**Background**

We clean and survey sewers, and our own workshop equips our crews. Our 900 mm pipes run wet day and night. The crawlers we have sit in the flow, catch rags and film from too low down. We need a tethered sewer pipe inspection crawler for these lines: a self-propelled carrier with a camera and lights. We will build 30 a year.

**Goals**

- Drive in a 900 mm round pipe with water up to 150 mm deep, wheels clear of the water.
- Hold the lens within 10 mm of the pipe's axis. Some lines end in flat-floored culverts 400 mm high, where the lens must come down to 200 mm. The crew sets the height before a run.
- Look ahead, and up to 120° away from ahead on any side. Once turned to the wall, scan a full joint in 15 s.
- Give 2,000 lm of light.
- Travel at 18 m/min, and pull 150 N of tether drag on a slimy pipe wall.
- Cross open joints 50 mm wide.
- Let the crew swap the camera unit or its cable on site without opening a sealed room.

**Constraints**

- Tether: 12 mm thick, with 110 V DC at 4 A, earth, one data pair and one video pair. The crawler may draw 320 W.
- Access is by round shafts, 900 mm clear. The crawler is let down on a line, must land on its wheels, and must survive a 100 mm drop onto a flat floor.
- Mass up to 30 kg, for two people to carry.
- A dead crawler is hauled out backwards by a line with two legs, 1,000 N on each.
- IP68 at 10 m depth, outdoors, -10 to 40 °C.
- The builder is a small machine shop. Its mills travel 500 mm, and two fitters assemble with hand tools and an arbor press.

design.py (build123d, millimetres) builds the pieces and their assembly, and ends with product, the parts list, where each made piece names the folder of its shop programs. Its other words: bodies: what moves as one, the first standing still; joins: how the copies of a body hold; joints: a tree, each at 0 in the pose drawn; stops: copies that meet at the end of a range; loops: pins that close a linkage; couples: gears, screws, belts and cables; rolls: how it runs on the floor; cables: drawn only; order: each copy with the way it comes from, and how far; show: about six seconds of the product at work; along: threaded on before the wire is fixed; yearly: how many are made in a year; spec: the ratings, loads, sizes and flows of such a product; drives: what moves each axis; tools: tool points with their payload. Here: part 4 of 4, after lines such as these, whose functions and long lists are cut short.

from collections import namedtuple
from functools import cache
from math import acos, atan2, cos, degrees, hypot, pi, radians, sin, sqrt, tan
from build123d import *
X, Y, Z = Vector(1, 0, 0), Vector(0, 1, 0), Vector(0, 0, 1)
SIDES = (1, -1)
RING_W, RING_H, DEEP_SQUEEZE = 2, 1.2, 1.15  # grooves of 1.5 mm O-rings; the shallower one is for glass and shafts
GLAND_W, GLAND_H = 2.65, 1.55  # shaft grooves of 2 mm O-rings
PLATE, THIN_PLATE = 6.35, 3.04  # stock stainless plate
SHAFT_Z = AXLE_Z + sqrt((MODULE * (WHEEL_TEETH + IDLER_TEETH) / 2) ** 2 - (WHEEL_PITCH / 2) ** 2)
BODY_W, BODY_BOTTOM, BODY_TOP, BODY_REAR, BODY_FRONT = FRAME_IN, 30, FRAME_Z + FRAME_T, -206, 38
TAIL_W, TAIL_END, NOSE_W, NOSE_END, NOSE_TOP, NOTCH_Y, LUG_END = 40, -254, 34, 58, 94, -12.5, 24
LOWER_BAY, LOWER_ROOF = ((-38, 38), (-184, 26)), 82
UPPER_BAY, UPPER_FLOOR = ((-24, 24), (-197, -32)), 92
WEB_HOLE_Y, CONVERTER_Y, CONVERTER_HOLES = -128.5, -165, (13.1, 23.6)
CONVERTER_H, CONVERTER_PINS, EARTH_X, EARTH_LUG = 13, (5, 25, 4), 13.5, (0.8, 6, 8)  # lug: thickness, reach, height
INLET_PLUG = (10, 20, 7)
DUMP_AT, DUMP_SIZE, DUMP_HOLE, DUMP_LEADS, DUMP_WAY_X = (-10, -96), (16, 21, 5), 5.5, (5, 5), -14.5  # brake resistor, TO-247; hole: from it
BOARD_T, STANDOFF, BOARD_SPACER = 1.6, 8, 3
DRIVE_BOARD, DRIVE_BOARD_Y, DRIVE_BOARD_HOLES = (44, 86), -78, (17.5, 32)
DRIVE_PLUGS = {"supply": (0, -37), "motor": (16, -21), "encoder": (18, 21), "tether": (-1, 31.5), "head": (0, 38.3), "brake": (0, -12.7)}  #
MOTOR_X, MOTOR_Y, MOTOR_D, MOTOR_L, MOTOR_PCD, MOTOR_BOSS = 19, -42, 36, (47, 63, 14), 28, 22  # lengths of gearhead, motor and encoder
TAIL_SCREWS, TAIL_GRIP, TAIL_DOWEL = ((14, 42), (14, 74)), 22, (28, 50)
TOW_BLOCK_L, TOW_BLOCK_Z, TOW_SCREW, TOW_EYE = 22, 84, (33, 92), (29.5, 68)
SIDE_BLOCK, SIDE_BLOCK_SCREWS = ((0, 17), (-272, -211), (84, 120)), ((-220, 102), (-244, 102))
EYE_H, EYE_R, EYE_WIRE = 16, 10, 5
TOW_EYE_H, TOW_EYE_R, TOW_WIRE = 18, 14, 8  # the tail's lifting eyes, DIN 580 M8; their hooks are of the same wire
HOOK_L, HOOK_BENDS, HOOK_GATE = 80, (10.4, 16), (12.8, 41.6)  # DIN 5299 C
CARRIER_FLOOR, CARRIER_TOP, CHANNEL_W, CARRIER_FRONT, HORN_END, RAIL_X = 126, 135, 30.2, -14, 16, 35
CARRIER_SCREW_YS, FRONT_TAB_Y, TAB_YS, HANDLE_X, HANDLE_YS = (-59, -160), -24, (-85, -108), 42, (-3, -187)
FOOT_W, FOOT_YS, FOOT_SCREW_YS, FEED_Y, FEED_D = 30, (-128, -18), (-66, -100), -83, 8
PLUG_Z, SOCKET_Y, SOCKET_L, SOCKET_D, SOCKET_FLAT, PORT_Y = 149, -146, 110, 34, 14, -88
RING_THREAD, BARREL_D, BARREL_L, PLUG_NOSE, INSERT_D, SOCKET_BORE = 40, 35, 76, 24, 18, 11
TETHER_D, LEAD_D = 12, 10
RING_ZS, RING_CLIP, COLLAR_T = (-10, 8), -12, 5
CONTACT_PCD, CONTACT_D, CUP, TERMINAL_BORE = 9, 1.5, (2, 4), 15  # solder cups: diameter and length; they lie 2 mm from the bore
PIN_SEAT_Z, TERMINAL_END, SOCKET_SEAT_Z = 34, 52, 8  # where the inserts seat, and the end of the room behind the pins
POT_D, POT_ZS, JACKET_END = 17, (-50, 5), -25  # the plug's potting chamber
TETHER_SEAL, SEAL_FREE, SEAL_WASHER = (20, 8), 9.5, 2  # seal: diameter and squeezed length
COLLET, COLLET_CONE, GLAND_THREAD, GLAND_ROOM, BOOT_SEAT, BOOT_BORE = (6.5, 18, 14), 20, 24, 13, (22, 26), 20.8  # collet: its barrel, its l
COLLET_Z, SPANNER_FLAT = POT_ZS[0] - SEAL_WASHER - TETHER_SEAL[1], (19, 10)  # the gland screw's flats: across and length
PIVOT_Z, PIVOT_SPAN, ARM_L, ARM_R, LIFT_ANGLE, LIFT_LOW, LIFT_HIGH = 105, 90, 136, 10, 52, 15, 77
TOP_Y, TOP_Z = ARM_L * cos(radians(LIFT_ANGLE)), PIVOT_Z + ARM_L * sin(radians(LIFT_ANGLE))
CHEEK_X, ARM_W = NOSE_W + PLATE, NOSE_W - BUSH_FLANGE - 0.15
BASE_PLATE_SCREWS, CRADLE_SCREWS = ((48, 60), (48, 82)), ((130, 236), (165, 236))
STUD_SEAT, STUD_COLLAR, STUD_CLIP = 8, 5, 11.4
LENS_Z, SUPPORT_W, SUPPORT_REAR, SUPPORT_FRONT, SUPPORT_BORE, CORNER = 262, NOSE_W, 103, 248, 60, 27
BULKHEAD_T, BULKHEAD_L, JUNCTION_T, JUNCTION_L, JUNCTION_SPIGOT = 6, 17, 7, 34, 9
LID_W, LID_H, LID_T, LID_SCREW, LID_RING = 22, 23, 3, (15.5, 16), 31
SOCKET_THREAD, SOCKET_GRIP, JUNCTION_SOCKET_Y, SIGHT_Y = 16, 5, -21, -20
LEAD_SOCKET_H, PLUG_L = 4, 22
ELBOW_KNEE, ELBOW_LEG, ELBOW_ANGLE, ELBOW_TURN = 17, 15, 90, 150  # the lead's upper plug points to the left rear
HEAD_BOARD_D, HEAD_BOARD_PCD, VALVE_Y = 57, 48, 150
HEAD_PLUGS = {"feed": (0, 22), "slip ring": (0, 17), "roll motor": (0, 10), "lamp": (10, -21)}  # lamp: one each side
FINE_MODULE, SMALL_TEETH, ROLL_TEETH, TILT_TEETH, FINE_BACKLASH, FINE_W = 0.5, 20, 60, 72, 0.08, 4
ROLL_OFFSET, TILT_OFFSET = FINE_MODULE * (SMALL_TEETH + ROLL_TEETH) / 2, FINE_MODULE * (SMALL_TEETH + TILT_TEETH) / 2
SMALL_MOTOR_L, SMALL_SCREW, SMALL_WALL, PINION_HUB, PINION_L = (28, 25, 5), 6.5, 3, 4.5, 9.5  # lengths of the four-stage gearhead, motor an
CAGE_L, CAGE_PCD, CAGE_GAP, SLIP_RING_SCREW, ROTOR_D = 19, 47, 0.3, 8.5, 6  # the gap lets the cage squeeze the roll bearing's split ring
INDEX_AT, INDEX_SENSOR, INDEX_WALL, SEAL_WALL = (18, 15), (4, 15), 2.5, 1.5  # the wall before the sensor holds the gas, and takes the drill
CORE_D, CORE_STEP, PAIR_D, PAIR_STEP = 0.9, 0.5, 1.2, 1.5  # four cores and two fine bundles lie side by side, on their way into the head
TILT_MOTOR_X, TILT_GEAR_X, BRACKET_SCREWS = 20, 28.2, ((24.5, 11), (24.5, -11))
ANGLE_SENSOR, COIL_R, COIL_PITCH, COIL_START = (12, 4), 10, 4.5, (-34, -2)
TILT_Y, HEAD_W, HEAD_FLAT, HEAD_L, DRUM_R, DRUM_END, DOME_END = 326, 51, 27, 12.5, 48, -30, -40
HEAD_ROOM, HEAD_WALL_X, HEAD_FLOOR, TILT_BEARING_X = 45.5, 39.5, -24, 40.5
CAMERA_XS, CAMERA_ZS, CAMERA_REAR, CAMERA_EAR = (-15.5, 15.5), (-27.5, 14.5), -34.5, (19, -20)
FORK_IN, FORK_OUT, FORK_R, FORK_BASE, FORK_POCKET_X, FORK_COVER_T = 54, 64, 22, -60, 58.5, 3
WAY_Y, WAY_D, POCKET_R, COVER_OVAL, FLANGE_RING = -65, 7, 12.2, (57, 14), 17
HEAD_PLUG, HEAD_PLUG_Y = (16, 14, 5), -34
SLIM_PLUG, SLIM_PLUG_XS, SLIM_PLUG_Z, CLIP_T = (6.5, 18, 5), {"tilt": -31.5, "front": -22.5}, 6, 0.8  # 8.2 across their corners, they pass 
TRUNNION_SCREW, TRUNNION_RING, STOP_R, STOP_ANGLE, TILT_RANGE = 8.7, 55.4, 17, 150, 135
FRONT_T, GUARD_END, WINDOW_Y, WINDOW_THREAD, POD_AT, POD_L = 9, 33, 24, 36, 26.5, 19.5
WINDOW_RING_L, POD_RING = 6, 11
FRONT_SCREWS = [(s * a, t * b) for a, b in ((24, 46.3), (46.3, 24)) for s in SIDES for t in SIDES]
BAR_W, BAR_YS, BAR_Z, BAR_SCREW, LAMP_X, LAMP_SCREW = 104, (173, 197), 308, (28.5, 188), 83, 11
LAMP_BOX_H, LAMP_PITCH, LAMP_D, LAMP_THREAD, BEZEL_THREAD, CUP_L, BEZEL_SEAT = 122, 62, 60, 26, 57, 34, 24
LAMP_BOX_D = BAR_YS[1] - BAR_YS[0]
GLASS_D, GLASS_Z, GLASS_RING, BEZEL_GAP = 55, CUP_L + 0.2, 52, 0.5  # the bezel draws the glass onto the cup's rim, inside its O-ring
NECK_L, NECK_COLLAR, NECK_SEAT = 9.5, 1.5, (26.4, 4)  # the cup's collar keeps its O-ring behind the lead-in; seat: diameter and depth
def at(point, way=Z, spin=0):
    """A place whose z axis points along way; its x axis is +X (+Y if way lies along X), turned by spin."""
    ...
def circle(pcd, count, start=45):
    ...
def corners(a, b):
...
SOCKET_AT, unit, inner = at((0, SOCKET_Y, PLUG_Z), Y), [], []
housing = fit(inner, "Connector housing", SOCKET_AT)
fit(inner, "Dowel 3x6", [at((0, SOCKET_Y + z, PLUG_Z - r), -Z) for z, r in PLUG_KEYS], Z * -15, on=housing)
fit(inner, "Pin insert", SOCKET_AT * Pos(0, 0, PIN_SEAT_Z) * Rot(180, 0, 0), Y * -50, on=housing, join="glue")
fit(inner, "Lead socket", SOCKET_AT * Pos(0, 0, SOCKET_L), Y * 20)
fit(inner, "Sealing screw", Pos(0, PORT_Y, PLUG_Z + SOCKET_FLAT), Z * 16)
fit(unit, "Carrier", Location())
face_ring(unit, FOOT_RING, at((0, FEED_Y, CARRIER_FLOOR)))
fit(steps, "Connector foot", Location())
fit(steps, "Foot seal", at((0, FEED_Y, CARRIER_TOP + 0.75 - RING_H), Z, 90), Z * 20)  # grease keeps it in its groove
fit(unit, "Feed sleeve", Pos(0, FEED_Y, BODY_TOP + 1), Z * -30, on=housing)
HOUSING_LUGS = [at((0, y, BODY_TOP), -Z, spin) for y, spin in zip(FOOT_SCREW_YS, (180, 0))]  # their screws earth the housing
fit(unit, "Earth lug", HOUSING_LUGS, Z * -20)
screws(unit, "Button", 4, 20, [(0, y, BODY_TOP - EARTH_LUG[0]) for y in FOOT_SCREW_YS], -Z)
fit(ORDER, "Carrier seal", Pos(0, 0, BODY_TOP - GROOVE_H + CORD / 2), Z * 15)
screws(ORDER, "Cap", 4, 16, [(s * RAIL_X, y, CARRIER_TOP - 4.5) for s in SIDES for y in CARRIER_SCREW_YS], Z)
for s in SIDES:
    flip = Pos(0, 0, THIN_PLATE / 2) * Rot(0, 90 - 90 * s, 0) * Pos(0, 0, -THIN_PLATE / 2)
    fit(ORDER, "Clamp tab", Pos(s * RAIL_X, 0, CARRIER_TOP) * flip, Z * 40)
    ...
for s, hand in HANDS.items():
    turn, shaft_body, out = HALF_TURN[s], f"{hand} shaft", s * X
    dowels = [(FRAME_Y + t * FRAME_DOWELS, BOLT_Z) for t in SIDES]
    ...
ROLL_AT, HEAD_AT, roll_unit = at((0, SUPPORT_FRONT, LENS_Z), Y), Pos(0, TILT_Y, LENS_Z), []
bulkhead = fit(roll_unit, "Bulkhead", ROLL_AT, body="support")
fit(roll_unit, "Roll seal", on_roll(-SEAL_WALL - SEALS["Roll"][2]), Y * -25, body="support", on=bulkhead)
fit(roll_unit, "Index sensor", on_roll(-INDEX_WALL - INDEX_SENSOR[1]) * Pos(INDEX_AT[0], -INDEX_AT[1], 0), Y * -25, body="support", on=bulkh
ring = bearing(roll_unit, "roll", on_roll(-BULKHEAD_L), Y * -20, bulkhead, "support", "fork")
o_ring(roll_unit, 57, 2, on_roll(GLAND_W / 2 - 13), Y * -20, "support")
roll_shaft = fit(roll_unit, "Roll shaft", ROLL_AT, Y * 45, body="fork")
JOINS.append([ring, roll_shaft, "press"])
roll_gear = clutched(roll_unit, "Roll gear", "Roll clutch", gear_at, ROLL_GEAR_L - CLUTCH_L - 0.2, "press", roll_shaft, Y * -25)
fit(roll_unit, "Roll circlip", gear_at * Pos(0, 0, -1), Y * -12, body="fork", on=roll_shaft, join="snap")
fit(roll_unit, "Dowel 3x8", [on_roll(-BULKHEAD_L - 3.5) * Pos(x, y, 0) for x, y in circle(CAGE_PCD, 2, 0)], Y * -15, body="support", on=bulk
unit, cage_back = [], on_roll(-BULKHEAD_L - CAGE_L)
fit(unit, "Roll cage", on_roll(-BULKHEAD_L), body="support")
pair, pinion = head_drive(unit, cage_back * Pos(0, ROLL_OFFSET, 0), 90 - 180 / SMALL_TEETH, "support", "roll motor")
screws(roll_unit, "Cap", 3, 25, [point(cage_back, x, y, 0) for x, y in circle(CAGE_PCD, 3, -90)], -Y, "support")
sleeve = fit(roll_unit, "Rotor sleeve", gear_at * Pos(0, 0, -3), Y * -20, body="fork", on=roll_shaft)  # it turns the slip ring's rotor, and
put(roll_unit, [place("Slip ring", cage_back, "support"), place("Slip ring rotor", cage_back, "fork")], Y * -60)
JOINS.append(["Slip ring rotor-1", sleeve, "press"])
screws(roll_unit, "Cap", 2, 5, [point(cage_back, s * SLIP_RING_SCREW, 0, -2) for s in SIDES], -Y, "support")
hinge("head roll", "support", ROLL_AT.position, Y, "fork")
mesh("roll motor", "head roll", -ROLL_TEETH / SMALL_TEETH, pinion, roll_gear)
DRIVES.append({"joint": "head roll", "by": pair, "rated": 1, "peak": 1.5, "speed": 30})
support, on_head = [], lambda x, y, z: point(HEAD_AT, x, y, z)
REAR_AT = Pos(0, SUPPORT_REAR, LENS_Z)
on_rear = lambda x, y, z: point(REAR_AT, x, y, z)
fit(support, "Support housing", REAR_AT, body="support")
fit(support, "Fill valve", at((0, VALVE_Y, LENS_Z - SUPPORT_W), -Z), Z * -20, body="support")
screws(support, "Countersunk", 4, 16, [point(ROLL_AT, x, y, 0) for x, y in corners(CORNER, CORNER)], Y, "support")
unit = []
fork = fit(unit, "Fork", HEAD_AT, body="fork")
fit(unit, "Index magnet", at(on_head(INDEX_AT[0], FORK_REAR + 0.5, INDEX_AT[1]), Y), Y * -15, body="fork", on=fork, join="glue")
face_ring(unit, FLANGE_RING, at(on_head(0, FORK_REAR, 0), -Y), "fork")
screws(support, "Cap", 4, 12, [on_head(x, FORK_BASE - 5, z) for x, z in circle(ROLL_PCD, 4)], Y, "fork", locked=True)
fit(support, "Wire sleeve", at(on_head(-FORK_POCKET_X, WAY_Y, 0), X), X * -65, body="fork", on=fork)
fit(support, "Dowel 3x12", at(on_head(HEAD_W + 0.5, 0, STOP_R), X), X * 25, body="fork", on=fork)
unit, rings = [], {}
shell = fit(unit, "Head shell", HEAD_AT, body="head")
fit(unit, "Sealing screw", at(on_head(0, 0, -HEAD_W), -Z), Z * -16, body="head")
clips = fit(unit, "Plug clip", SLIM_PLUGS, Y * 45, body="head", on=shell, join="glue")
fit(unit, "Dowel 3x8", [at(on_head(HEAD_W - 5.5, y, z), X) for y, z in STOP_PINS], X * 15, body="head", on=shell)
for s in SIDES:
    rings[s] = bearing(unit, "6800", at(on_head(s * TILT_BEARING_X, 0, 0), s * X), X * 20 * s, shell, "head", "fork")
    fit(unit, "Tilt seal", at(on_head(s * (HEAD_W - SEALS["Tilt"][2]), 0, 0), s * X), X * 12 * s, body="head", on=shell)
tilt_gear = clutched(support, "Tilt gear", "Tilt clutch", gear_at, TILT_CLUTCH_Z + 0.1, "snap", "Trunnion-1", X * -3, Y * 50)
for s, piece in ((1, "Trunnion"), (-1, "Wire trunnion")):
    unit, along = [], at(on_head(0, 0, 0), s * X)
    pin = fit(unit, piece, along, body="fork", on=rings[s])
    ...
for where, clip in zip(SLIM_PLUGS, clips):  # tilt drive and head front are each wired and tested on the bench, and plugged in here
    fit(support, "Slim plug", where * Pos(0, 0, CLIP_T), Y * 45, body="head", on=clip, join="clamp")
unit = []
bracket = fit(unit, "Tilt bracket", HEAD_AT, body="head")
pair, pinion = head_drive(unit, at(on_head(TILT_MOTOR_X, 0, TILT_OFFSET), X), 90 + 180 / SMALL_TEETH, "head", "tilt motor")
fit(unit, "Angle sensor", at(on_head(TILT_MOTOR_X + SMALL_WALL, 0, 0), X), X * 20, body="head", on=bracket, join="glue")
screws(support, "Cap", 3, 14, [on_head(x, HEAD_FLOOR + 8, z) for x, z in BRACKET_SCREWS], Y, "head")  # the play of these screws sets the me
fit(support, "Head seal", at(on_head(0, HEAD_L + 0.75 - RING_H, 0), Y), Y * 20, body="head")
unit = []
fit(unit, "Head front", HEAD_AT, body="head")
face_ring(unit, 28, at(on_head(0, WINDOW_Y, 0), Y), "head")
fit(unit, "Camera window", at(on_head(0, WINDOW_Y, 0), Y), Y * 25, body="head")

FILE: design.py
fit(unit, "Window ring", at(on_head(0, WINDOW_Y + 3, 0), Y), Y * 20, body="head")
for x, z in corners(POD_AT, POD_AT):
    face_ring(unit, POD_RING, at(on_head(x, HEAD_L + FRONT_T, z), Y), "head")
    pod = fit(unit, "Lamp pod", at(on_head(x, HEAD_L + FRONT_T, z), Y), Y * 30, body="head")
    fit(unit, "Head lamp", at(on_head(x, HEAD_L + FRONT_T + 5, z), Y), Y * 25, body="head", on=pod, join="glue")
fit(unit, "Zoom camera", HEAD_AT, Y * -30, body="head")
screws(unit, "Cap", 2.5, 6, [on_head(s * CAMERA_EAR[0], HEAD_L - 2, CAMERA_EAR[1]) for s in SIDES], -Y, "head")
group(support, "head front", unit, Y * 70)
screws(support, "Cap", 3, 12, [on_head(x, HEAD_L + FRONT_T - 3.3, z) for x, z in FRONT_SCREWS], Y, "head")
hinge("head tilt", "fork", HEAD_AT.position, X, "head", range=[-TILT_RANGE, TILT_RANGE])
mesh("tilt motor", "head tilt", TILT_TEETH / SMALL_TEETH, pinion, tilt_gear)
DRIVES.append({"joint": "head tilt", "by": pair, "rated": 1.2, "peak": 1.8, "speed": 25})

unit = []
junction = fit(unit, "Junction block", REAR_AT, body="support")
o_ring(unit, 57, 2, at(on_rear(0, 3 + GLAND_W / 2, 0), Y), Y * 20, "support")
posts = [on_rear(x, JUNCTION_SPIGOT, z) for x, z in circle(HEAD_BOARD_PCD, 3, 90)]
fit(unit, "Standoff", [at(p, Y) for p in posts], Y * 20, body="support")
fit(unit, "Head board", at(on_rear(0, JUNCTION_SPIGOT + STANDOFF, 0), Y), Y * 15, body="support")
screws(unit, "Button", 3, 6, [p + Y * (STANDOFF + BOARD_T) for p in posts], Y, "support")
fit(unit, "Damp indicator", Pos(on_rear(0, SIGHT_Y, LID_H - 3)), Z * 20, body="support", on=junction, join="glue")
LEAD_SOCKET_AT = at(on_rear(0, JUNCTION_SOCKET_Y, -LID_H), -Z, ELBOW_TURN)  # its contacts go into the board's plug after the wires are threaded
fit(unit, "Lead socket", LEAD_SOCKET_AT, Z * -20, body="support")
group(support, "junction", unit, Y * -35)
screws(support, "Cap", 4, 16, [on_rear(x, -JUNCTION_T, z) for x, z in corners(CORNER, CORNER)], -Y, "support")


def close(steps, piece, face):
    face_ring(steps, LID_RING, face, "support")
    fit(steps, piece, face, axis(face) * 15, body="support")
    screws(steps, "Button", 3, 8, [point(face, x, y, LID_T) for x, y in corners(*LID_SCREW)], axis(face), "support")


def plug_in(steps, piece, socket):
    put(steps, [place(piece, socket, "support"), place("Plug sleeve", socket, "support")], axis(socket) * 20)


close(support, "Blank lid", at(on_rear(0, -JUNCTION_L, 0), -Y))
for s in SIDES:
    fit(support, "Junction socket", at(on_rear(s * LID_W, JUNCTION_SOCKET_Y, 0), s * X), X * 20 * s, body="support")
    unit = []
    plate = fit(unit, "Cradle plate", at((s * (SUPPORT_W + PLATE / 2) - PLATE / 2, 0, 0), X), body="support")
    fit(unit, "Pivot bush", at((s * SUPPORT_W, TOP_Y, TOP_Z), -s * X), X * -12 * s, body="support", on=plate)
    if s > 0:
        fit(unit, "Spring stud", STUDS[1], X * -15, body="support", on=plate)
    group(support, f"{HANDS[s]} cradle", unit, X * 20 * s)
    screws(support, "Button", 5, 16, [(s * CHEEK_X, y, z) for y, z in CRADLE_SCREWS], s * X, "support")
group(ORDER, "camera", support, Z * 60)
for s in SIDES:
    fit(ORDER, "Pivot screw", at((s * ARM_W, TOP_Y, TOP_Z), s * X), X * 25 * s, body="rear arm")
    fit(ORDER, "Pivot screw", at((s * CHEEK_X, TOP_Y + PIVOT_SPAN, TOP_Z), s * X), X * 25 * s, body="support")
foot, head = (point(stud, 0, 0, (STUD_COLLAR + STUD_CLIP) / 2) for stud in STUDS)
down = (foot - head).normalized()
put(ORDER, [place("Gas spring tube", at(head, down, 90), "spring tube"), place("Gas spring rod", at(foot, -down, 90), "spring rod")], X * -10, Vector(0, 60, -40))
for n, (stud, body) in enumerate(zip(STUDS, ("chassis", "support"))):
    fit(ORDER, "Stud clip", stud * Pos(0, 0, STUD_CLIP + 0.05) * Rot(0, 0, -90), Y * 15, body=body, on=f"Spring stud-{n + 1}", join="snap")
hinge("spring tube", "support", head, X)
JOINTS.append({"name": "spring rod", "type": "slide", "on": "spring tube", "moves": "spring rod", "at": list(foot), "axis": list(down)})
SPRING_LOOP = {"between": ["spring rod", "chassis"], "at": list(foot), "axis": list(X)}

# The orange lead has a sealed plug at each end, so that neither sealed room is opened to take the camera off or to change the lead
LEAD_PLUG_AT, ELBOW_AT = SOCKET_AT * Pos(0, 0, SOCKET_L + LEAD_SOCKET_H), LEAD_SOCKET_AT * Pos(0, 0, LEAD_SOCKET_H)
fit(ORDER, "Lead plug", LEAD_PLUG_AT, Y * 10, Z * 30)
fit(ORDER, "Elbow plug", ELBOW_AT, Z * -9, Y * -40, body="support")

# Lamps
fit(ORDER, "Bar spacer", Pos(0, 0, LENS_Z + SUPPORT_W), Z * 30, body="support")
lamps = []
fit(lamps, "Lamp bar", Pos(0, 0, BAR_Z), body="support")
for s, hand in HANDS.items():
    unit, box_at = [], Pos(s * LAMP_X, BAR_YS[1], BAR_Z - LAMP_BOX_H / 2)
    fit(unit, "Lamp box", box_at, body="support")
    for t, piece in ((1, "Socket lid"), (-1, "Blank lid")):
        cup_at, steps = at(point(box_at, 0, 0, t * LAMP_PITCH / 2), Y), []
        fit(steps, "Lamp cup", cup_at, body="support")
        o_ring(steps, 24, 1.5, cup_at * Pos(0, 0, -NECK_COLLAR - GLAND_W / 2), Y * -15, "support")
        lamp = fit(steps, "Lamp", cup_at, Y * 55, body="support")
        o_ring(steps, GLASS_RING, 1.5, cup_at * Pos(0, 0, GLASS_Z + 0.75 - DEEP_SQUEEZE), Y * 15, "support")
        fit(steps, "Lamp window", cup_at * Pos(0, 0, GLASS_Z), Y * 15, body="support")
        fit(steps, "Window gasket", cup_at * Pos(0, 0, GLASS_Z + 3), Y * 15, body="support")
        fit(steps, "Lamp bezel", cup_at, Y * 25, body="support")
        group(unit, f"{hand} {'upper' if t > 0 else 'lower'} lamp", steps, Y * 25)
        fit(unit, "Lamp holder", cup_at, Y * -30, body="support", on=lamp)  # its sprung contacts grip the lamp's pins
        close(unit, piece, at(point(cup_at, 0, 0, -LAMP_BOX_D), -Y))
    fit(unit, "Lamp socket", at(point(box_at, 0, -LAMP_BOX_D - LID_T, LAMP_PITCH / 2), -Y), Y * -15, body="support")
    fit(unit, "Screw plug", at(point(box_at, 0, -LAMP_BOX_D / 2, -LAMP_BOX_H / 2), -Z), Z * -20, body="support")
    group(lamps, f"{hand} lamp unit", unit, Z * -25)
    screws(lamps, "Countersunk", 5, 16, [(s * LAMP_X + t * LAMP_SCREW, sum(BAR_YS) / 2, BAR_Z + PLATE) for t in SIDES], Z, "support")
group(ORDER, "lamps", lamps, Z * 150)
screws(ORDER, "Countersunk", 5, 30, [(s * BAR_SCREW[0], BAR_SCREW[1], BAR_Z + PLATE) for s in SIDES], Z, "support")
LAMP_PLUGS = {s: at((s * LAMP_X, BAR_YS[0] - LID_T - 6, BAR_Z - (LAMP_BOX_H - LAMP_PITCH) / 2), -Y) for s in SIDES}
JUNCTION_PLUGS = {s: at(on_rear(s * (LID_W + 24), JUNCTION_SOCKET_Y, 0), s * X) for s in SIDES}
for s in SIDES:
    plug_in(ORDER, "Lamp plug", LAMP_PLUGS[s])
    plug_in(ORDER, "Junction plug", JUNCTION_PLUGS[s])

# Tail and tether plug
fit(ORDER, "Dowel 6x20", [at((s * TAIL_DOWEL[0], BODY_REAR + 10, TAIL_DOWEL[1]), -Y) for s in SIDES], Y * -25, on=BODY)
fit(ORDER, "Tail block", Location(), Y * -25)
screws(ORDER, "Cap", 6, 35, [(s * x, BODY_REAR - TAIL_GRIP, z) for s in SIDES for x, z in TAIL_SCREWS], -Y)
HOOKS, HOOK_WAY = {}, Vector(-sin(pi / 9), -cos(pi / 9), 0)  # both hooks lean toward the cable grip
for s in SIDES:
    eye_at = at((s * TOW_EYE[0], TAIL_END, TOW_EYE[1]), -Y)
    eye = fit(ORDER, "Lifting eye", eye_at, Y * -25)
    HOOKS[s] = Location(Plane(point(eye_at, 0, 0, TOW_EYE_H) + HOOK_WAY * (TOW_EYE_R - TOW_WIRE / 2), x_dir=-Z, z_dir=HOOK_WAY))
    swing = {"at": list(point(HOOKS[s], 0, 0, HOOK_BENDS[0] - TOW_WIRE / 2)), "axis": list(HOOK_WAY.cross(-Z)), "angle": 90}
    fit(ORDER, "Snap hook", HOOKS[s], Z * 20.8, HOOK_WAY * 30, on=eye, join="linked", turn=swing)
    fit(ORDER, "Snap gate", HOOKS[s], Z * -15)
fit(ORDER, "Tow block", Pos(0, TAIL_END, 0), Z * 50)
screws(ORDER, "Button", 6, 35, [(s * TOW_SCREW[0], TAIL_END - TOW_BLOCK_L, TOW_SCREW[1]) for s in SIDES], -Y)
for s in SIDES:
    fit(ORDER, "Side block", Pos(s * TAIL_W, 0, sum(SIDE_BLOCK[2]) / 2) * Rot(0, 90 - 90 * s, 0), X * 25 * s)
    screws(ORDER, "Countersunk", 5, 25, [(s * (TAIL_W + SIDE_BLOCK[0][1]), y, z) for y, z in SIDE_BLOCK_SCREWS], s * X)
unit = []
barrel = fit(unit, "Plug barrel", SOCKET_AT)
fit(unit, "Socket insert", SOCKET_AT * Pos(0, 0, 20) * Rot(180, 0, 0), Y * 25, on=barrel, join="glue")  # the live side has the sockets
# The plug stands nose down and is potted through its open back; the gland is closed at once, and centres the tether while the resin sets.
fit(unit, "Plug resin", SOCKET_AT, on=barrel, join="glue", in_place="poured")
backward = lambda z: SOCKET_AT * Pos(0, 0, z) * Rot(180, 0, 0)
for piece, z in (("Gland washer", POT_ZS[0]), ("Gland seal", POT_ZS[0] - SEAL_WASHER), ("Gland collet", COLLET_Z)):
    fit(unit, piece, backward(z), Y * -35)
gland_screw = fit(unit, "Gland screw", SOCKET_AT, Y * -25)
fit(unit, "Tether sleeve", backward(COLLET_Z - COLLET[1]), Y * -35)  # it lines the screw's bore
o_ring(unit, 21, 2, SOCKET_AT * Pos(0, 0, 3 + GLAND_W / 2), Y * 35)
fit(unit, "Plug ring", SOCKET_AT, Y * -120)
fit(unit, "Plug circlip", SOCKET_AT * Pos(0, 0, RING_CLIP), Y * -110, on=barrel, join="snap")
fit(unit, "Boot", SOCKET_AT * Pos(0, 0, -BARREL_L), Y * -40, on=gland_screw)
group(ORDER, "tether plug", unit, Y * -32, Z * 60)


# ---------------------------------------------------------------- cables

CABLES, ORANGE, RED, BLUE, GREY, DARK = [], "#f2622a plastic", "red plastic", "blue plastic", "grey plastic", "black rubber"
EARTH = "green and yellow plastic"


def carried(points):
    """Pairs each point with its body: a body's name among the points holds for those that follow."""
    pairs, body = [], "chassis"
    for p in points:
        if isinstance(p, str):
            body = p
        else:
            pairs.append((body, Vector(p)))
    return zip(*pairs)


def wire(d, finish, *points):
    """Straight runs between corner points, bent to 3.2 diameters."""
    bodies, ps = carried(points)
    ways = [(b - a).normalized() for a, b in zip(ps, ps[1:])]
    through = [(bodies[0], ps[0], ways[0])]
    for body, p, a, b in zip(bodies[1:], ps[1:], ways, ways[1:]):
        t = 3.2 * d * tan(radians(a.get_angle(b)) / 2)
        through += [(body, p - a * t, a), (body, p + b * t, b)]
    through.append((bodies[-1], ps[-1], ways[-1]))
    kept = through[:1] + [q for p, q in zip(through, through[1:]) if (q[1] - p[1]).dot(q[2]) > 0.05]
    CABLES.append({"d": d, "finish": finish, "through": [[body, list(p), list(way)] for body, p, way in kept]})


def flowing(d, finish, *points, ways={}):
    """A free curve through the points; ways gives its direction at some of them."""
    bodies, ps = carried(points)
    runs = [(b - a).normalized() for a, b in zip(ps, ps[1:])]
    tangents = [(a + b).normalized() for a, b in zip(runs[:1] + runs, runs + runs[-1:])]
    for k, way in ways.items():
        tangents[k] = way.normalized()
    CABLES.append({"d": d, "finish": finish, "through": [[body, list(p), list(way)] for body, p, way in zip(bodies, ps, tangents)]})


def coil(where, radius, start, quarters, pitch):
    """The points of a service coil about a place's z axis, one each quarter turn clockwise from the angle start."""
    return [point(where * Rot(0, 0, start - 90 * k), radius, 0, pitch * k / 4) for k in range(quarters + 1)]


# Tether, with the taped cable grip whose two legs take its pull to the snap hooks. The legs are of one length, so both hooks bear, and the bow behind the boot stays slack.
GRIP = [(-318, -328, 317), (-395, -244, 390), (-469, -169, 467)]
flowing(TETHER_D, ORANGE, (0, SOCKET_Y + JACKET_END, PLUG_Z), (0, SOCKET_Y - BARREL_L - 71, PLUG_Z), (-39, -366, 141), (-97, -411, 125), (-169, -431, 121), (-229, -423, 136), (-274, -395, 186),
        (-299, -358, 262), *GRIP, (-581, -70, 610), ways={1: -Y})
flowing(18, "white plastic", *GRIP)
for (x, y), finish in zip(CONTACTS, (EARTH, RED, GREY, GREY, BLUE, GREY, GREY)):  # its cores, potted
    wire(CONTACT_D, finish, point(SOCKET_AT, x, y, JACKET_END), point(SOCKET_AT, x, y, SOCKET_SEAT_Z - CUP[1]))
for s, legs in ((-1, [(-118, -337, 54), (-208, -337, 74), (-277, -346, 142), (-307, -343, 234)]),
                (1, [(-45, -357, 85), (-119, -377, 130), (-192, -385, 190), (-251, -385, 245), (-299, -367, 287)])):
    eye = point(HOOKS[s], HOOK_BENDS[0] - HOOK_BENDS[1], 0, HOOK_L - 2 * TOW_WIRE - 3.6)
    flowing(7, "#2a2a28 plastic", eye, *legs, GRIP[0], ways={0: HOOK_WAY.cross(Z)})

for s, bow in ((-1, [(-58, -9, 155), (-65, -17, 156), (-85, -69, 156), (-90, -108, 153), (-83, -143, 151), (-61, -177, 151)]), (1, [(31, -14, 164), (21, -70, 183), (22, -95, 184), (24, -120, 182), (30, -173, 164)])):
    front, rear = ((s * HANDLE_X + 2, y, CARRIER_TOP + EYE_H + 2) for y in HANDLE_YS)
    flowing(4, STEEL, front, *bow, rear, ways={0: Vector(-2, -s - 1, s + 1), -1: Vector(2, -s - 1, -s - 1)})
    rope = CABLES[-1]["through"]
    CABLES.append({"d": 10, "finish": DARK, "through": rope[1 + (s < 0):-1]})
    if s < 0:
        CABLES.append({"d": 7, "finish": "copper", "through": rope[1:3]})

# Lead from the connector to the junction block; it is 141 long, and spans 132 with the lift down
flowing(LEAD_D, ORANGE, point(LEAD_PLUG_AT, 0, 0, PLUG_L), "rear arm", (0, 38, 152), (-19, 49, 194), "support", point(ELBOW_AT * ELBOW, 0, 0, ELBOW_LEG),
        ways={0: Y, 1: Vector(-1, 7, 6), 2: Vector(-7, 2, 7), -1: -axis(ELBOW_AT * ELBOW)})

# The leads from the connector lie along the bay's walls, with slack to lift the carrier off.
BOARD_TOP, HIGH, LOW = UPPER_FLOOR + BOARD_SPACER + BOARD_T, BODY_TOP - 2.8, BODY_TOP - 10.5
WALL, CONVERTER_TOP = UPPER_BAY[0][1] - 2, UPPER_FLOOR + CONVERTER_H


def on_drive_board(plug, height, side=1, dx=0):
    x, y = DRIVE_PLUGS[plug]
    return side * (x + dx), DRIVE_BOARD_Y + y, BOARD_TOP + height


def from_cup(contact, x, z):
    """From a solder cup of the pin insert into the housing's bore, at x and z above its axis."""
    cup = point(SOCKET_AT, *CONTACTS[contact], PIN_SEAT_Z + CUP[1])
    return cup, cup + Y * 3, (x, SOCKET_Y + TERMINAL_END - 1, PLUG_Z + z)


def over(p, z):
    return p[0], p[1], z


for s, finish in ((1, RED), (-1, BLUE)):
    (pin_x, pin_y, pin_l), inlet_y, level = CONVERTER_PINS, CONVERTER_Y - 3, LOW + 4.2 - 1.4 * s
    down, z = (s * 1.6, FEED_Y - 2.1, 0), CONVERTER_TOP + INLET_PLUG[2] / 2
    wire(1.5, finish, *from_cup(1 if s > 0 else 4, down[0], 0.8), over(down, PLUG_Z + 0.8), over(down, level), (-WALL, down[1], level), (-WALL, -148 + s, level), (s * 2, -148 + s, z + 1), (s * 2, inlet_y + INLET_PLUG[1] / 2, z + 1))
    wire(1.5, finish, (s * 3, inlet_y - INLET_PLUG[1] / 2, z - 1), (s * pin_x, CONVERTER_Y - pin_y + 1, z - 1))
    for t, core in ((1, RED), (-1, DARK)):
        pin, plug = (s * (pin_x + t), CONVERTER_Y + pin_y, CONVERTER_TOP + pin_l), on_drive_board("supply", 9, s, 4 + 2 * t)
        wire(1.8, finish, pin, over(pin, HIGH), over(plug, HIGH), plug)  # two leads to each pole of the board
        plug, x, z = on_drive_board("motor", 9, s, -2 * t), s * (3.9 + t * -0.6), SHAFT_Z + 5 + 3 * t
        down, back = (x, WEB_HOLE_Y + 2.2 * t + 0.5, 0), MOTOR_Y - sum(MOTOR_L)
        wire(1.8, core, plug, over(plug, HIGH + 1.4), (s * (17 - 1.5 * t), down[1], LOW + 1), over(down, LOW + 1), over(down, LOWER_ROOF - 5 - t), (s * (10 + t), back - 12 + t, LOWER_ROOF - 3 - t), (s * 14, back - 12 + t, z), (s * 14, back, z))
    plug, down = on_drive_board("encoder", 6, s), (s * 1.2, WEB_HOLE_Y + 0.5, 0)
    wire(2, GREY, plug, over(plug, HIGH + 0.6), (s * 10.5, -100, HIGH + 0.6), (s * 15, down[1], LOW + 4.6), over(down, LOW + 4.6), over(down, LOWER_ROOF - 9),
         (s * 3, back - 13, LOWER_ROOF - 9), (s * 7, back - 13, SHAFT_Z - 2), (s * 8, back, SHAFT_Z - 2))
    plug, down, end = on_drive_board("brake", 9, 1, 2 * s), (DUMP_WAY_X + 1.5 * s, WEB_HOLE_Y - 1.5 * s, 0), point(DUMP_PLACE, s * DUMP_LEADS[0], DUMP_SIZE[1] - DUMP_HOLE + DUMP_LEADS[1], 3)
    wire(1.8, finish, plug, over(plug, LOW + 2), (down[0], -108 - s, LOW - 1.5), over(down, LOW - 1.5), over(down, end.Z - 0.5), end)  # brake resistor
under = LOW - 2.7
(bond, lug), body_lug, down = (point(where, EARTH_LUG[1], 0, EARTH_LUG[2]) for where in HOUSING_LUGS), (EARTH_X + EARTH_LUG[1], WEB_HOLE_Y, UPPER_FLOOR + EARTH_LUG[2]), (0.9, FEED_Y + 2.55, 0)
wire(1.5, EARTH, *from_cup(0, down[0], 4.4), over(down, PLUG_Z + 4.4), over(down, under), (lug.X, lug.Y, under), lug)
wire(1.5, EARTH, bond, (bond.X, bond.Y, under), (bond.X, -53, under), (10, -53, under), (10, -110, under), over(body_lug, under), body_lug)
plug, down = on_drive_board("tether", 6), (1.9, FEED_Y + 0.4, 0)
wire(2.2, GREY, *from_cup(6, down[0], 2.7), over(down, PLUG_Z + 2.7), over(down, LOW + 4), (WALL, down[1], LOW + 4), (WALL, -182, LOW + 4), (-WALL, -182, HIGH), (-WALL, plug[1], HIGH), over(plug, HIGH - 4), plug)
plug, down = on_drive_board("head", 7), (-1.3, FEED_Y + 0.8, 0)
wire(3, DARK, plug, over(plug, HIGH - 1), (WALL, plug[1], HIGH - 3), (WALL, -75, LOW), (WALL, -184, LOW), (-WALL, -184, LOW), (-WALL, down[1], LOW), over(down, LOW), over(down, PLUG_Z + 2.8), (down[0], SOCKET_Y + SOCKET_L - SOCKET_GRIP, PLUG_Z + 2.8))

# Inside the support; a loose half or quarter turn in each lead of the roll drive lets it be plugged in before the junction block goes on
HEAD_BOARD_Y, SLIP_RING_Y = JUNCTION_SPIGOT + STANDOFF + BOARD_T, SUPPORT_FRONT - BULKHEAD_L - CAGE_L


def on_head_board(plug, height, side=1):
    x, y = HEAD_PLUGS[plug]
    return on_rear(side * x, HEAD_BOARD_Y + height, -y)


wire(3, DARK, "support", point(LEAD_SOCKET_AT, 0, 0, -SOCKET_GRIP), on_rear(0, JUNCTION_SOCKET_Y, -2), on_rear(0, HEAD_BOARD_Y + 17, -2), on_rear(-7, HEAD_BOARD_Y + 17, -HEAD_PLUGS["feed"][1]), on_head_board("feed", 7) - X * 3)
COIL_AT, MOTOR_END = at(on_rear(0, HEAD_BOARD_Y + 20, 0), Y), SLIP_RING_Y - sum(SMALL_MOTOR_L)


def looped(d, finish, plug, x, radius, quarters, *rest, last=Y):
    flowing(d, finish, "support", *[on_head_board(plug, height) + X * x for height in (4.2, 6)], *coil(COIL_AT, radius, 0, quarters, 16), *rest, ways={1: Y, 2: Z * 5 + Y, -2: last})


for d, finish, n in ((1.6, RED, -1), (1.6, BLUE, 0), (2.2, GREY, 1)):  # to the slip ring: feeds, returns and signals
    looped(d, finish, "slip ring", 3.5 + 2.3 * n, 22.5 + 2.6 * n, 2, (-14 - 2 * n, MOTOR_END + 11, LENS_Z - 6 - 2.6 * n), *[(0, SLIP_RING_Y - y, LENS_Z - 2.3 * n) for y in (23, 22)])
ENCODER_R = 7  # the small motors' leads leave at the side of the encoder
for d, finish, x, radius, angle in ((1, RED, 0.2, 10, 110), (1, DARK, 1.4, 11.6, 125), (2, GREY, 3.1, 13.8, 145)):  # roll motor and its encoder
    end = (ENCODER_R * cos(radians(angle)), MOTOR_END + 2, LENS_Z - ROLL_OFFSET + ENCODER_R * sin(radians(angle)))
    looped(d, finish, "roll motor", x, radius, 2, end, last=Y - Z * 4)
index = Vector(INDEX_AT[0], SUPPORT_FRONT - INDEX_WALL - INDEX_SENSOR[1], LENS_Z + INDEX_AT[1])
looped(1.6, GREY, "roll motor", 5.3, 16.8, 1, on_rear(-15, HEAD_BOARD_Y + 40, 14), on_rear(-4, HEAD_BOARD_Y + 56, 21), index - Y * 26, index)
for s in SIDES:
    wire(2, DARK, "support", on_head_board("lamp", 6, s), on_head_board("lamp", 14, s), on_rear(s * 1.6, HEAD_BOARD_Y + 14, 1.8), on_rear(s * 1.6, JUNCTION_SOCKET_Y, 1.8), on_rear(s * (LID_W - 5), JUNCTION_SOCKET_Y, 1.8))
    start, end = point(JUNCTION_PLUGS[s], 0, 0, 38), point(LAMP_PLUGS[s], 0, 0, 38)
    flowing(7, DARK, "support", start, (s * 108, 72, 263), (s * 133, 60, 266), (s * 155, 81, 272), (s * 133, 102, 278), (s * 106, 103, 278), end, ways={0: s * X, 2: s * X, 3: Y, 4: -s * X, 5: -s * X, 6: Y})
    x, y, z = point(LAMP_PLUGS[s], 0, 0, -11)
    for t, finish in ((1, RED), (-1, BLUE)):
        wire(1.3, finish, "support", (x + 4 * t, y, z), (x + 4 * t, y + 8, z))
        wire(1.3, finish, "support", (x + 1.5 * t, y, z - 6), (x + 1.5 * t, y + 5.5, z - 6), (x + 1.5 * t, y + 5.5, z - 25), (x + 1.5 * t, y + 11, z - 42), (x + 1.5 * t, y + 11, z - LAMP_PITCH + 8.4))

# From the slip ring through roll shaft and fork to the head plug, and on through the left trunnion into a coil of two turns,
# which winds and unwinds with the tilt. The coil ends in the two slim plugs
POD_BACK = HEAD_L + FRONT_T + 5


def on_slim_plug(plug, dx, beyond, end=1):
    """A point so far past a plug's upper (1) or lower (-1) end."""
    return SLIM_PLUG_XS[plug] + dx, HEAD_FLOOR + CLIP_T + SLIM_PLUG[2] / 2, SLIM_PLUG_Z + end * (SLIM_PLUG[1] / 2 + beyond)


def into_head(d, finish, u, z, plug):
    """One core, u to the left of the bundle's middle and z above it."""
    side, (x, y), r = 1.75 - FORK_OUT - u, COIL_START, (COIL_R + u) / cos(pi / 8)
    wire(d, finish, "fork", (-u, SLIP_RING_Y + 11, LENS_Z + z), on_head(-u, WAY_Y - u, z), on_head(side, WAY_Y - u, z), on_head(side + 1, HEAD_PLUG_Y - HEAD_PLUG[1] / 2, z))
    turns = [(x + z + COIL_PITCH * k / 8, y - r * sin(pi * (k + 0.5) / 4), -r * cos(pi * (k + 0.5) / 4)) for k in range(16)]
    fixed = [(side + 1, HEAD_PLUG_Y + HEAD_PLUG[1] / 2, z), (side, -15, z), (side, u, z), (x + z, u, z), (x + z, u, -COIL_R - u), *turns[:8]]
    moving = [*turns[8:], on_slim_plug(plug, z, 7 + u, -1), on_slim_plug(plug, z, 0, -1)]
    wire(d, finish, "fork", *[on_head(*p) for p in fixed], "head", *[on_head(*p) for p in moving])


def in_head(d, finish, *points):
    wire(d, finish, "head", *[on_head(*p) for p in points])


ENCODER_X, SENSOR_X = TILT_MOTOR_X - sum(SMALL_MOTOR_L) + 2.5, TILT_MOTOR_X + SMALL_WALL + ANGLE_SENSOR[1] / 2
into_head(PAIR_D, DARK, 0, PAIR_STEP, "front")  # camera
bow = [on_slim_plug("front", x, z) for x, z in ((PAIR_STEP, 0), (PAIR_STEP, 5), (11, 5))]
in_head(PAIR_D, DARK, *bow, over(bow[-1], CAMERA_ZS[1]))
into_head(PAIR_D, GREY, 0, -PAIR_STEP, "tilt")  # tilt encoder, and on to the angle sensor
in_head(PAIR_D, GREY, *[on_slim_plug("tilt", -PAIR_STEP, z) for z in (0, 8)], (ENCODER_X - 1, -ENCODER_R, TILT_OFFSET))
in_head(1, GREY, (ENCODER_X, 4.5, TILT_OFFSET - 5.4), (ENCODER_X, 11, TILT_OFFSET - 7), (SENSOR_X, 11, TILT_OFFSET - 7), (SENSOR_X, 11, 0), (SENSOR_X, ANGLE_SENSOR[0] / 2, 0))
pods, OVER_MOTOR = circle(POD_AT * sqrt(8), 4), TILT_OFFSET + 12
for w, finish in ((CORE_STEP, RED), (-CORE_STEP, BLUE)):
    into_head(CORE_D, finish, CORE_STEP, w, "tilt")  # tilt motor
    in_head(CORE_D, finish, *[on_slim_plug("tilt", w, z) for z in (0, 8)], (ENCODER_X + 1 + w, -ENCODER_R, TILT_OFFSET))
    into_head(CORE_D, finish, -CORE_STEP, w, "front")  # head lamps
    start = on_slim_plug("front", w, 0)
    in_head(CORE_D, finish, start, over(start, OVER_MOTOR + w), (POD_AT + w, 9.5, OVER_MOTOR + w), (POD_AT + w, 9.5, POD_AT + CORE_STEP), (POD_AT + w, POD_BACK, POD_AT + CORE_STEP))
    for (a, b), (c, e) in zip(pods, pods[1:]):
        y, bow = 10.6 + w, (0.72 * (a + c), 0.72 * (b + e))
        wire(CORE_D, finish, "head", on_head(a + w, POD_BACK, b - CORE_STEP), on_head(a + w, y, b - CORE_STEP), on_head(bow[0], y, bow[1]), on_head(c + w, y, e + CORE_STEP), on_head(c + w, POD_BACK, e + CORE_STEP))

def copies(piece):
    shape = SHAPES[piece]()
    return [where * shape for where in PLACES[piece]]


if __name__ == "__main__":
    assembly = Compound(children=[
        *copies("Body"),  # Body
        *copies("Bevel gear"),  # Bevel gear
        *copies("Bevel housing"),  # Bevel housing
        *copies("Bearing 6001 outer ring"),  # Bearing 6001 outer ring
        *copies("Bearing 6001 inner ring"),  # Bearing 6001 inner ring
        *copies("Bevel spacer"),  # Bevel spacer
        *copies("Inner bevel spacer"),  # Inner bevel spacer
        *copies("Bevel circlip"),  # Bevel circlip
        *copies("Bevel seal"),  # Bevel seal
        *copies("O-ring 33x2"),  # O-ring 33x2
        *copies("Inner half shaft"),  # Inner half shaft
        *copies("Thrust ring"),  # Thrust ring
        *copies("Key B 4x10"),  # Key B 4x10
        *copies("Cap screw M3x8"),  # Cap screw M3x8
        *copies("Shaft circlip"),  # Shaft circlip
        *copies("Brake resistor"),  # Brake resistor
        *copies("Button screw M3x10, thread lock"),  # Button screw M3x10, thread lock
        *copies("Motor plate"),  # Motor plate
        *copies("Drive motor"),  # Drive motor
        *copies("Drive motor shaft"),  # Drive motor shaft
        *copies("Cap screw M3x14"),  # Cap screw M3x14
        *copies("Bearing 608 outer ring"),  # Bearing 608 outer ring
        *copies("Bearing 608 inner ring"),  # Bearing 608 inner ring
        *copies("Key A 2x12"),  # Key A 2x12
        *copies("Bevel pinion"),  # Bevel pinion
        *copies("Set screw M4x4, thread lock"),  # Set screw M4x4, thread lock
        *copies("Dowel 3x12"),  # Dowel 3x12
        *copies("Bevel steady"),  # Bevel steady
        *copies("Steady bush"),  # Steady bush
        *copies("Button screw M4x14, thread lock"),  # Button screw M4x14, thread lock
        *copies("Cap screw M4x16, thread lock"),  # Cap screw M4x16, thread lock
        *copies("Earth lug"),  # Earth lug
        *copies("Cap screw M4x8"),  # Cap screw M4x8
        *copies("Converter"),  # Converter
        *copies("Cap screw M3x20"),  # Cap screw M3x20
        *copies("Inlet plug"),  # Inlet plug
        *copies("Board spacer"),  # Board spacer
        *copies("Drive board"),  # Drive board
        *copies("Button screw M3x10"),  # Button screw M3x10
        *copies("Fill valve"),  # Fill valve
        *copies("Belly plate"),  # Belly plate
        *copies("Belly seal"),  # Belly seal
        *copies("Button screw M4x12"),  # Button screw M4x12
        *copies("Pivot bush"),  # Pivot bush
        *copies("Lift plate"),  # Lift plate
        *copies("Spring stud"),  # Spring stud
        *copies("Button screw M5x16"),  # Button screw M5x16
        *copies("Rear arm"),  # Rear arm
        *copies("Pivot screw"),  # Pivot screw
        *copies("Friction washer"),  # Friction washer
        *copies("Quadrant arm"),  # Quadrant arm
        *copies("Front arm"),  # Front arm
        *copies("Washer"),  # Washer
        *copies("Cap screw M8x16, A4-80 stainless"),  # Cap screw M8x16, A4-80 stainless
        *copies("Heavy pivot bush"),  # Heavy pivot bush
        *copies("Heavy pivot screw"),  # Heavy pivot screw
        *copies("Connector housing"),  # Connector housing
        *copies("Dowel 3x6"),  # Dowel 3x6
        *copies("Pin insert"),  # Pin insert
        *copies("Lead socket"),  # Lead socket
        *copies("Sealing screw"),  # Sealing screw
        *copies("Carrier"),  # Carrier
        *copies("O-ring 44x1.5"),  # O-ring 44x1.5
        *copies("Connector foot"),  # Connector foot
        *copies("Foot seal"),  # Foot seal
        *copies("Feed sleeve"),  # Feed sleeve
        *copies("Button screw M4x20"),  # Button screw M4x20
        *copies("Carrier seal"),  # Carrier seal
        *copies("Cap screw M4x16"),  # Cap screw M4x16
        *copies("Clamp tab"),  # Clamp tab
        *copies("Button screw M4x10"),  # Button screw M4x10
        *copies("Front tab"),  # Front tab
        *copies("Button screw M4x25"),  # Button screw M4x25
        *copies("Eye bolt"),  # Eye bolt
        *copies("Dowel 6x20"),  # Dowel 6x20
        *copies("Ladder frame"),  # Ladder frame
        *copies("Frame washer"),  # Frame washer
        *copies("Cap screw M8x40, A4-80 stainless"),  # Cap screw M8x40, A4-80 stainless
        *copies("Coupling"),  # Coupling
        *copies("Side cover"),  # Side cover
        *copies("Right side case"),  # Right side case
        *copies("Dowel 10x20"),  # Dowel 10x20
        *copies("Shaft housing"),  # Shaft housing
        *copies("Bearing 6901 outer ring"),  # Bearing 6901 outer ring
        *copies("Bearing 6901 inner ring"),  # Bearing 6901 inner ring
        *copies("Bearing spacer"),  # Bearing spacer
        *copies("Inner bearing spacer"),  # Inner bearing spacer
        *copies("Bore circlip"),  # Bore circlip
        *copies("Shaft seal"),  # Shaft seal
        *copies("O-ring 29x2"),  # O-ring 29x2
        *copies("Outer half shaft"),  # Outer half shaft
        *copies("Key B 4x8"),  # Key B 4x8
        *copies("Drive gear"),  # Drive gear
        *copies("Axle"),  # Axle
        *copies("Wheel gear"),  # Wheel gear
        *copies("Bearing 6801 outer ring"),  # Bearing 6801 outer ring
        *copies("Bearing 6801 inner ring"),  # Bearing 6801 inner ring
        *copies("Idler gear"),  # Idler gear
        *copies("Idler bush"),  # Idler bush
        *copies("Case seal"),  # Case seal
        *copies("Countersunk screw M4x16"),  # Countersunk screw M4x16
        *copies("Axle seal"),  # Axle seal
        *copies("Grease plug"),  # Grease plug
        *copies("Wheel collar"),  # Wheel collar
        *copies("Wheel hub"),  # Wheel hub
        *copies("Tyre"),  # Tyre
        *copies("Wheel cap"),  # Wheel cap
        *copies("Countersunk screw M4x12, thread lock"),  # Countersunk screw M4x12, thread lock
        *copies("Cap screw M6x25"),  # Cap screw M6x25
        *copies("Left side case"),  # Left side case
        *copies("Bulkhead"),  # Bulkhead
        *copies("Roll seal"),  # Roll seal
        *copies("Index sensor"),  # Index sensor
        *copies("Bearing roll outer ring"),  # Bearing roll outer ring
        *copies("Bearing roll inner ring"),  # Bearing roll inner ring
        *copies("O-ring 57x2"),  # O-ring 57x2
        *copies("Roll shaft"),  # Roll shaft
        *copies("Roll gear"),  # Roll gear
        *copies("Roll clutch"),  # Roll clutch
        *copies("Roll circlip"),  # Roll circlip
        *copies("Dowel 3x8"),  # Dowel 3x8
        *copies("Roll cage"),  # Roll cage
        *copies("Head motor"),  # Head motor
        *copies("Head motor shaft"),  # Head motor shaft
        *copies("Cap screw M2x6"),  # Cap screw M2x6
        *copies("Head pinion"),  # Head pinion
        *copies("Set screw M2x3, thread lock"),  # Set screw M2x3, thread lock
        *copies("Pinion steady"),  # Pinion steady
        *copies("Cap screw M2x16, thread lock"),  # Cap screw M2x16, thread lock
        *copies("Cap screw M3x25"),  # Cap screw M3x25
        *copies("Rotor sleeve"),  # Rotor sleeve
        *copies("Slip ring"),  # Slip ring
        *copies("Slip ring rotor"),  # Slip ring rotor
        *copies("Cap screw M2x5"),  # Cap screw M2x5
        *copies("Support housing"),  # Support housing
        *copies("Fork"),  # Fork
        *copies("Index magnet"),  # Index magnet
        *copies("O-ring 17x1.5"),  # O-ring 17x1.5
        *copies("Cap screw M4x12, thread lock"),  # Cap screw M4x12, thread lock
        *copies("Wire sleeve"),  # Wire sleeve
        *copies("Head shell"),  # Head shell
        *copies("Plug clip"),  # Plug clip
        *copies("Bearing 6800 outer ring"),  # Bearing 6800 outer ring
        *copies("Bearing 6800 inner ring"),  # Bearing 6800 inner ring
        *copies("Tilt seal"),  # Tilt seal
        *copies("Tilt gear"),  # Tilt gear
        *copies("Tilt clutch"),  # Tilt clutch
        *copies("Trunnion"),  # Trunnion
        *copies("Angle magnet"),  # Angle magnet
        *copies("Button screw M3x6, thread lock"),  # Button screw M3x6, thread lock
        *copies("Tilt circlip"),  # Tilt circlip
        *copies("Fork cover"),  # Fork cover
        *copies("Countersunk screw M3x8"),  # Countersunk screw M3x8
        *copies("Wire trunnion"),  # Wire trunnion
        *copies("O-ring 9.5x1.5"),  # O-ring 9.5x1.5
        *copies("Head plug"),  # Head plug
        *copies("Fork seal"),  # Fork seal
        *copies("Slim plug"),  # Slim plug
        *copies("Tilt bracket"),  # Tilt bracket
        *copies("Angle sensor"),  # Angle sensor
        *copies("Head seal"),  # Head seal
        *copies("Head front"),  # Head front
        *copies("O-ring 28x1.5"),  # O-ring 28x1.5
        *copies("Camera window"),  # Camera window
        *copies("Window ring"),  # Window ring
        *copies("O-ring 11x1.5"),  # O-ring 11x1.5
        *copies("Lamp pod"),  # Lamp pod
        *copies("Head lamp"),  # Head lamp
        *copies("Zoom camera"),  # Zoom camera
        *copies("Cap screw M2.5x6"),  # Cap screw M2.5x6
        *copies("Cap screw M3x12"),  # Cap screw M3x12
        *copies("Junction block"),  # Junction block
        *copies("Standoff"),  # Standoff
        *copies("Head board"),  # Head board
        *copies("Button screw M3x6"),  # Button screw M3x6
        *copies("Damp indicator"),  # Damp indicator
        *copies("O-ring 31x1.5"),  # O-ring 31x1.5
        *copies("Blank lid"),  # Blank lid
        *copies("Button screw M3x8"),  # Button screw M3x8
        *copies("Junction socket"),  # Junction socket
        *copies("Cradle plate"),  # Cradle plate
        *copies("Gas spring tube"),  # Gas spring tube
        *copies("Gas spring rod"),  # Gas spring rod
        *copies("Stud clip"),  # Stud clip
        *copies("Lead plug"),  # Lead plug
        *copies("Elbow plug"),  # Elbow plug
        *copies("Bar spacer"),  # Bar spacer
        *copies("Lamp bar"),  # Lamp bar
        *copies("Lamp box"),  # Lamp box
        *copies("Lamp cup"),  # Lamp cup
        *copies("O-ring 24x1.5"),  # O-ring 24x1.5
        *copies("Lamp"),  # Lamp
        *copies("O-ring 52x1.5"),  # O-ring 52x1.5
        *copies("Lamp window"),  # Lamp window
        *copies("Window gasket"),  # Window gasket
        *copies("Lamp bezel"),  # Lamp bezel
        *copies("Lamp holder"),  # Lamp holder
        *copies("Socket lid"),  # Socket lid
        *copies("Lamp socket"),  # Lamp socket
        *copies("Screw plug"),  # Screw plug
        *copies("Countersunk screw M5x16"),  # Countersunk screw M5x16
        *copies("Countersunk screw M5x30"),  # Countersunk screw M5x30
        *copies("Lamp plug"),  # Lamp plug
        *copies("Plug sleeve"),  # Plug sleeve
        *copies("Junction plug"),  # Junction plug
        *copies("Tail block"),  # Tail block
        *copies("Cap screw M6x35"),  # Cap screw M6x35
        *copies("Lifting eye"),  # Lifting eye
        *copies("Snap hook"),  # Snap hook
        *copies("Snap gate"),  # Snap gate
        *copies("Tow block"),  # Tow block
        *copies("Button screw M6x35"),  # Button screw M6x35
        *copies("Side block"),  # Side block
        *copies("Countersunk screw M5x25"),  # Countersunk screw M5x25
        *copies("Plug barrel"),  # Plug barrel
        *copies("Socket insert"),  # Socket insert
        *copies("Plug resin"),  # Plug resin
        *copies("Gland washer"),  # Gland washer
        *copies("Gland seal"),  # Gland seal
        *copies("Gland collet"),  # Gland collet
        *copies("Gland screw"),  # Gland screw
        *copies("Tether sleeve"),  # Tether sleeve
        *copies("O-ring 21x2"),  # O-ring 21x2
        *copies("Plug ring"),  # Plug ring
        *copies("Plug circlip"),  # Plug circlip
        *copies("Boot"),  # Boot
    ])

product = {
    "name": "Wide-track sewer pipe inspection crawler",
    "yearly": 30,
    "pieces": PIECES,
    "bodies": BODIES,
    "joins": JOINS,
    # The controller ends the tilt's range; the stop pins meet 5 degrees further on.
    "joints": JOINTS,
    "stops": [{"joint": "lift", "at": end, "between": ["Quadrant arm-1", CLAMP]} for end in LIFT_RANGE],
    "loops": [{"between": ["rear arm", "support"], "at": [0, TOP_Y, TOP_Z], "axis": list(X)},
              {"between": ["front arm", "support"], "at": [-CHEEK_X, TOP_Y + PIVOT_SPAN, TOP_Z], "axis": list(X)}, SPRING_LOOP],
    "couples": COUPLES,
    # The gearheads can be driven back, so the tether hauls a dead crawler out. Roll and tilt slip at their tolerance rings when the head is forced.
    "drives": DRIVES,
    "tools": [{"on": "Camera window-1", "at": [0, TILT_Y + WINDOW_Y + 3, LENS_Z], "payload_kg": 0}],  # it carries nothing but its camera
    "rolls": {"along": list(Y), "wheels": WHEELS},

    # Rails: 110 V DC, 4 A, isolated from earth and watched by an insulation monitor, from the surface unit (its stop button cuts this rail) by the tether and the Inlet plug
    #   to the Converter, which gives 24 V, 12.5 A against 11.8 A with both drives at their limit; 5 V, 0.2 A, from a regulator on each board.
    #   The tether's earth goes to a lug on the Connector housing, and on to the lug in the Body; its other two pairs carry RS-485 and video, to J6 of the Drive board.
    # Drive board: 24 V in at J1 (two contacts a pole, fused at 15 A); drive motors (2.9 A, limited to 4.9 A) from bridges U3, U4 at J2, J3, shorted to brake; their encoders at J4, J5;
    #   J7 feeds the Head board (24 V, 2 A, fused at 3 A; RS-485, video) by the orange lead and its two Lead sockets. Inclinometer U7 gives pitch and lean.
    #   Comparator U8 and switch Q1 put the Brake resistor, at J8, across the rail from 27.3 V: up to 5.8 A, against the 3.2 A that the motors give when the crawler is hauled out with its tyres skidding.
    #   The motors then feed this chopper themselves, so it needs neither the tether's supply nor the controller.
    #   Body and camera each hold 0.5 bar of dry gas, let in at their Fill valve and purged at their Sealing screw; it reaches the head through Roll shaft, Fork and Wire trunnion.
    #   Pressure sensor U6 on each board warns when its room loses the gas.
    # Head board: feed at J1; lamp boxes (0.6 A each) from switches Q1, Q3 at J2, J3 by the black leads; roll motor (0.13 A, limited to 0.19 A) from bridge U3, with its encoder and the Index sensor, at J4;
    #   J5 goes through the slip ring and the Head plug to two Slim plugs: one for the tilt motor (bridge U4, likewise), its tacho line and the Angle sensor, one for the camera (0.15 A) and the head lamps (Q2, 0.35 A).
    #   Index sensor and Angle sensor lie behind the tolerance rings, so the head finds its angles again after a slip or a cut of power.
    "cables": CABLES,
    "order": ORDER,
    "show": [{"move": {"lift": -32}, "seconds": 0.8},
             {"move": {"lift": 20}, "seconds": 0.9},
             {"light": True, "seconds": 0.3},
             {"move": {"roll": 250}, "seconds": 1.4},
             {"move": {"head tilt": 90}, "seconds": 0.8},
             {"move": {"head roll": 360}, "seconds": 1.6},
             {"move": {"head tilt": -60, "roll": 420}, "seconds": 1.2}],
    "spec": {"grams": 26000, "volts": 110, "watts": 320, "ip": 68, "depth_m": 10, "use": "outdoor, wet", "celsius": [-10, 40],
             "loads": [{"on": "Lifting eye-1", "newtons": 1000, "way": list(-Y)}, {"on": "Lifting eye-2", "newtons": 1000, "way": list(-Y)}]},
}
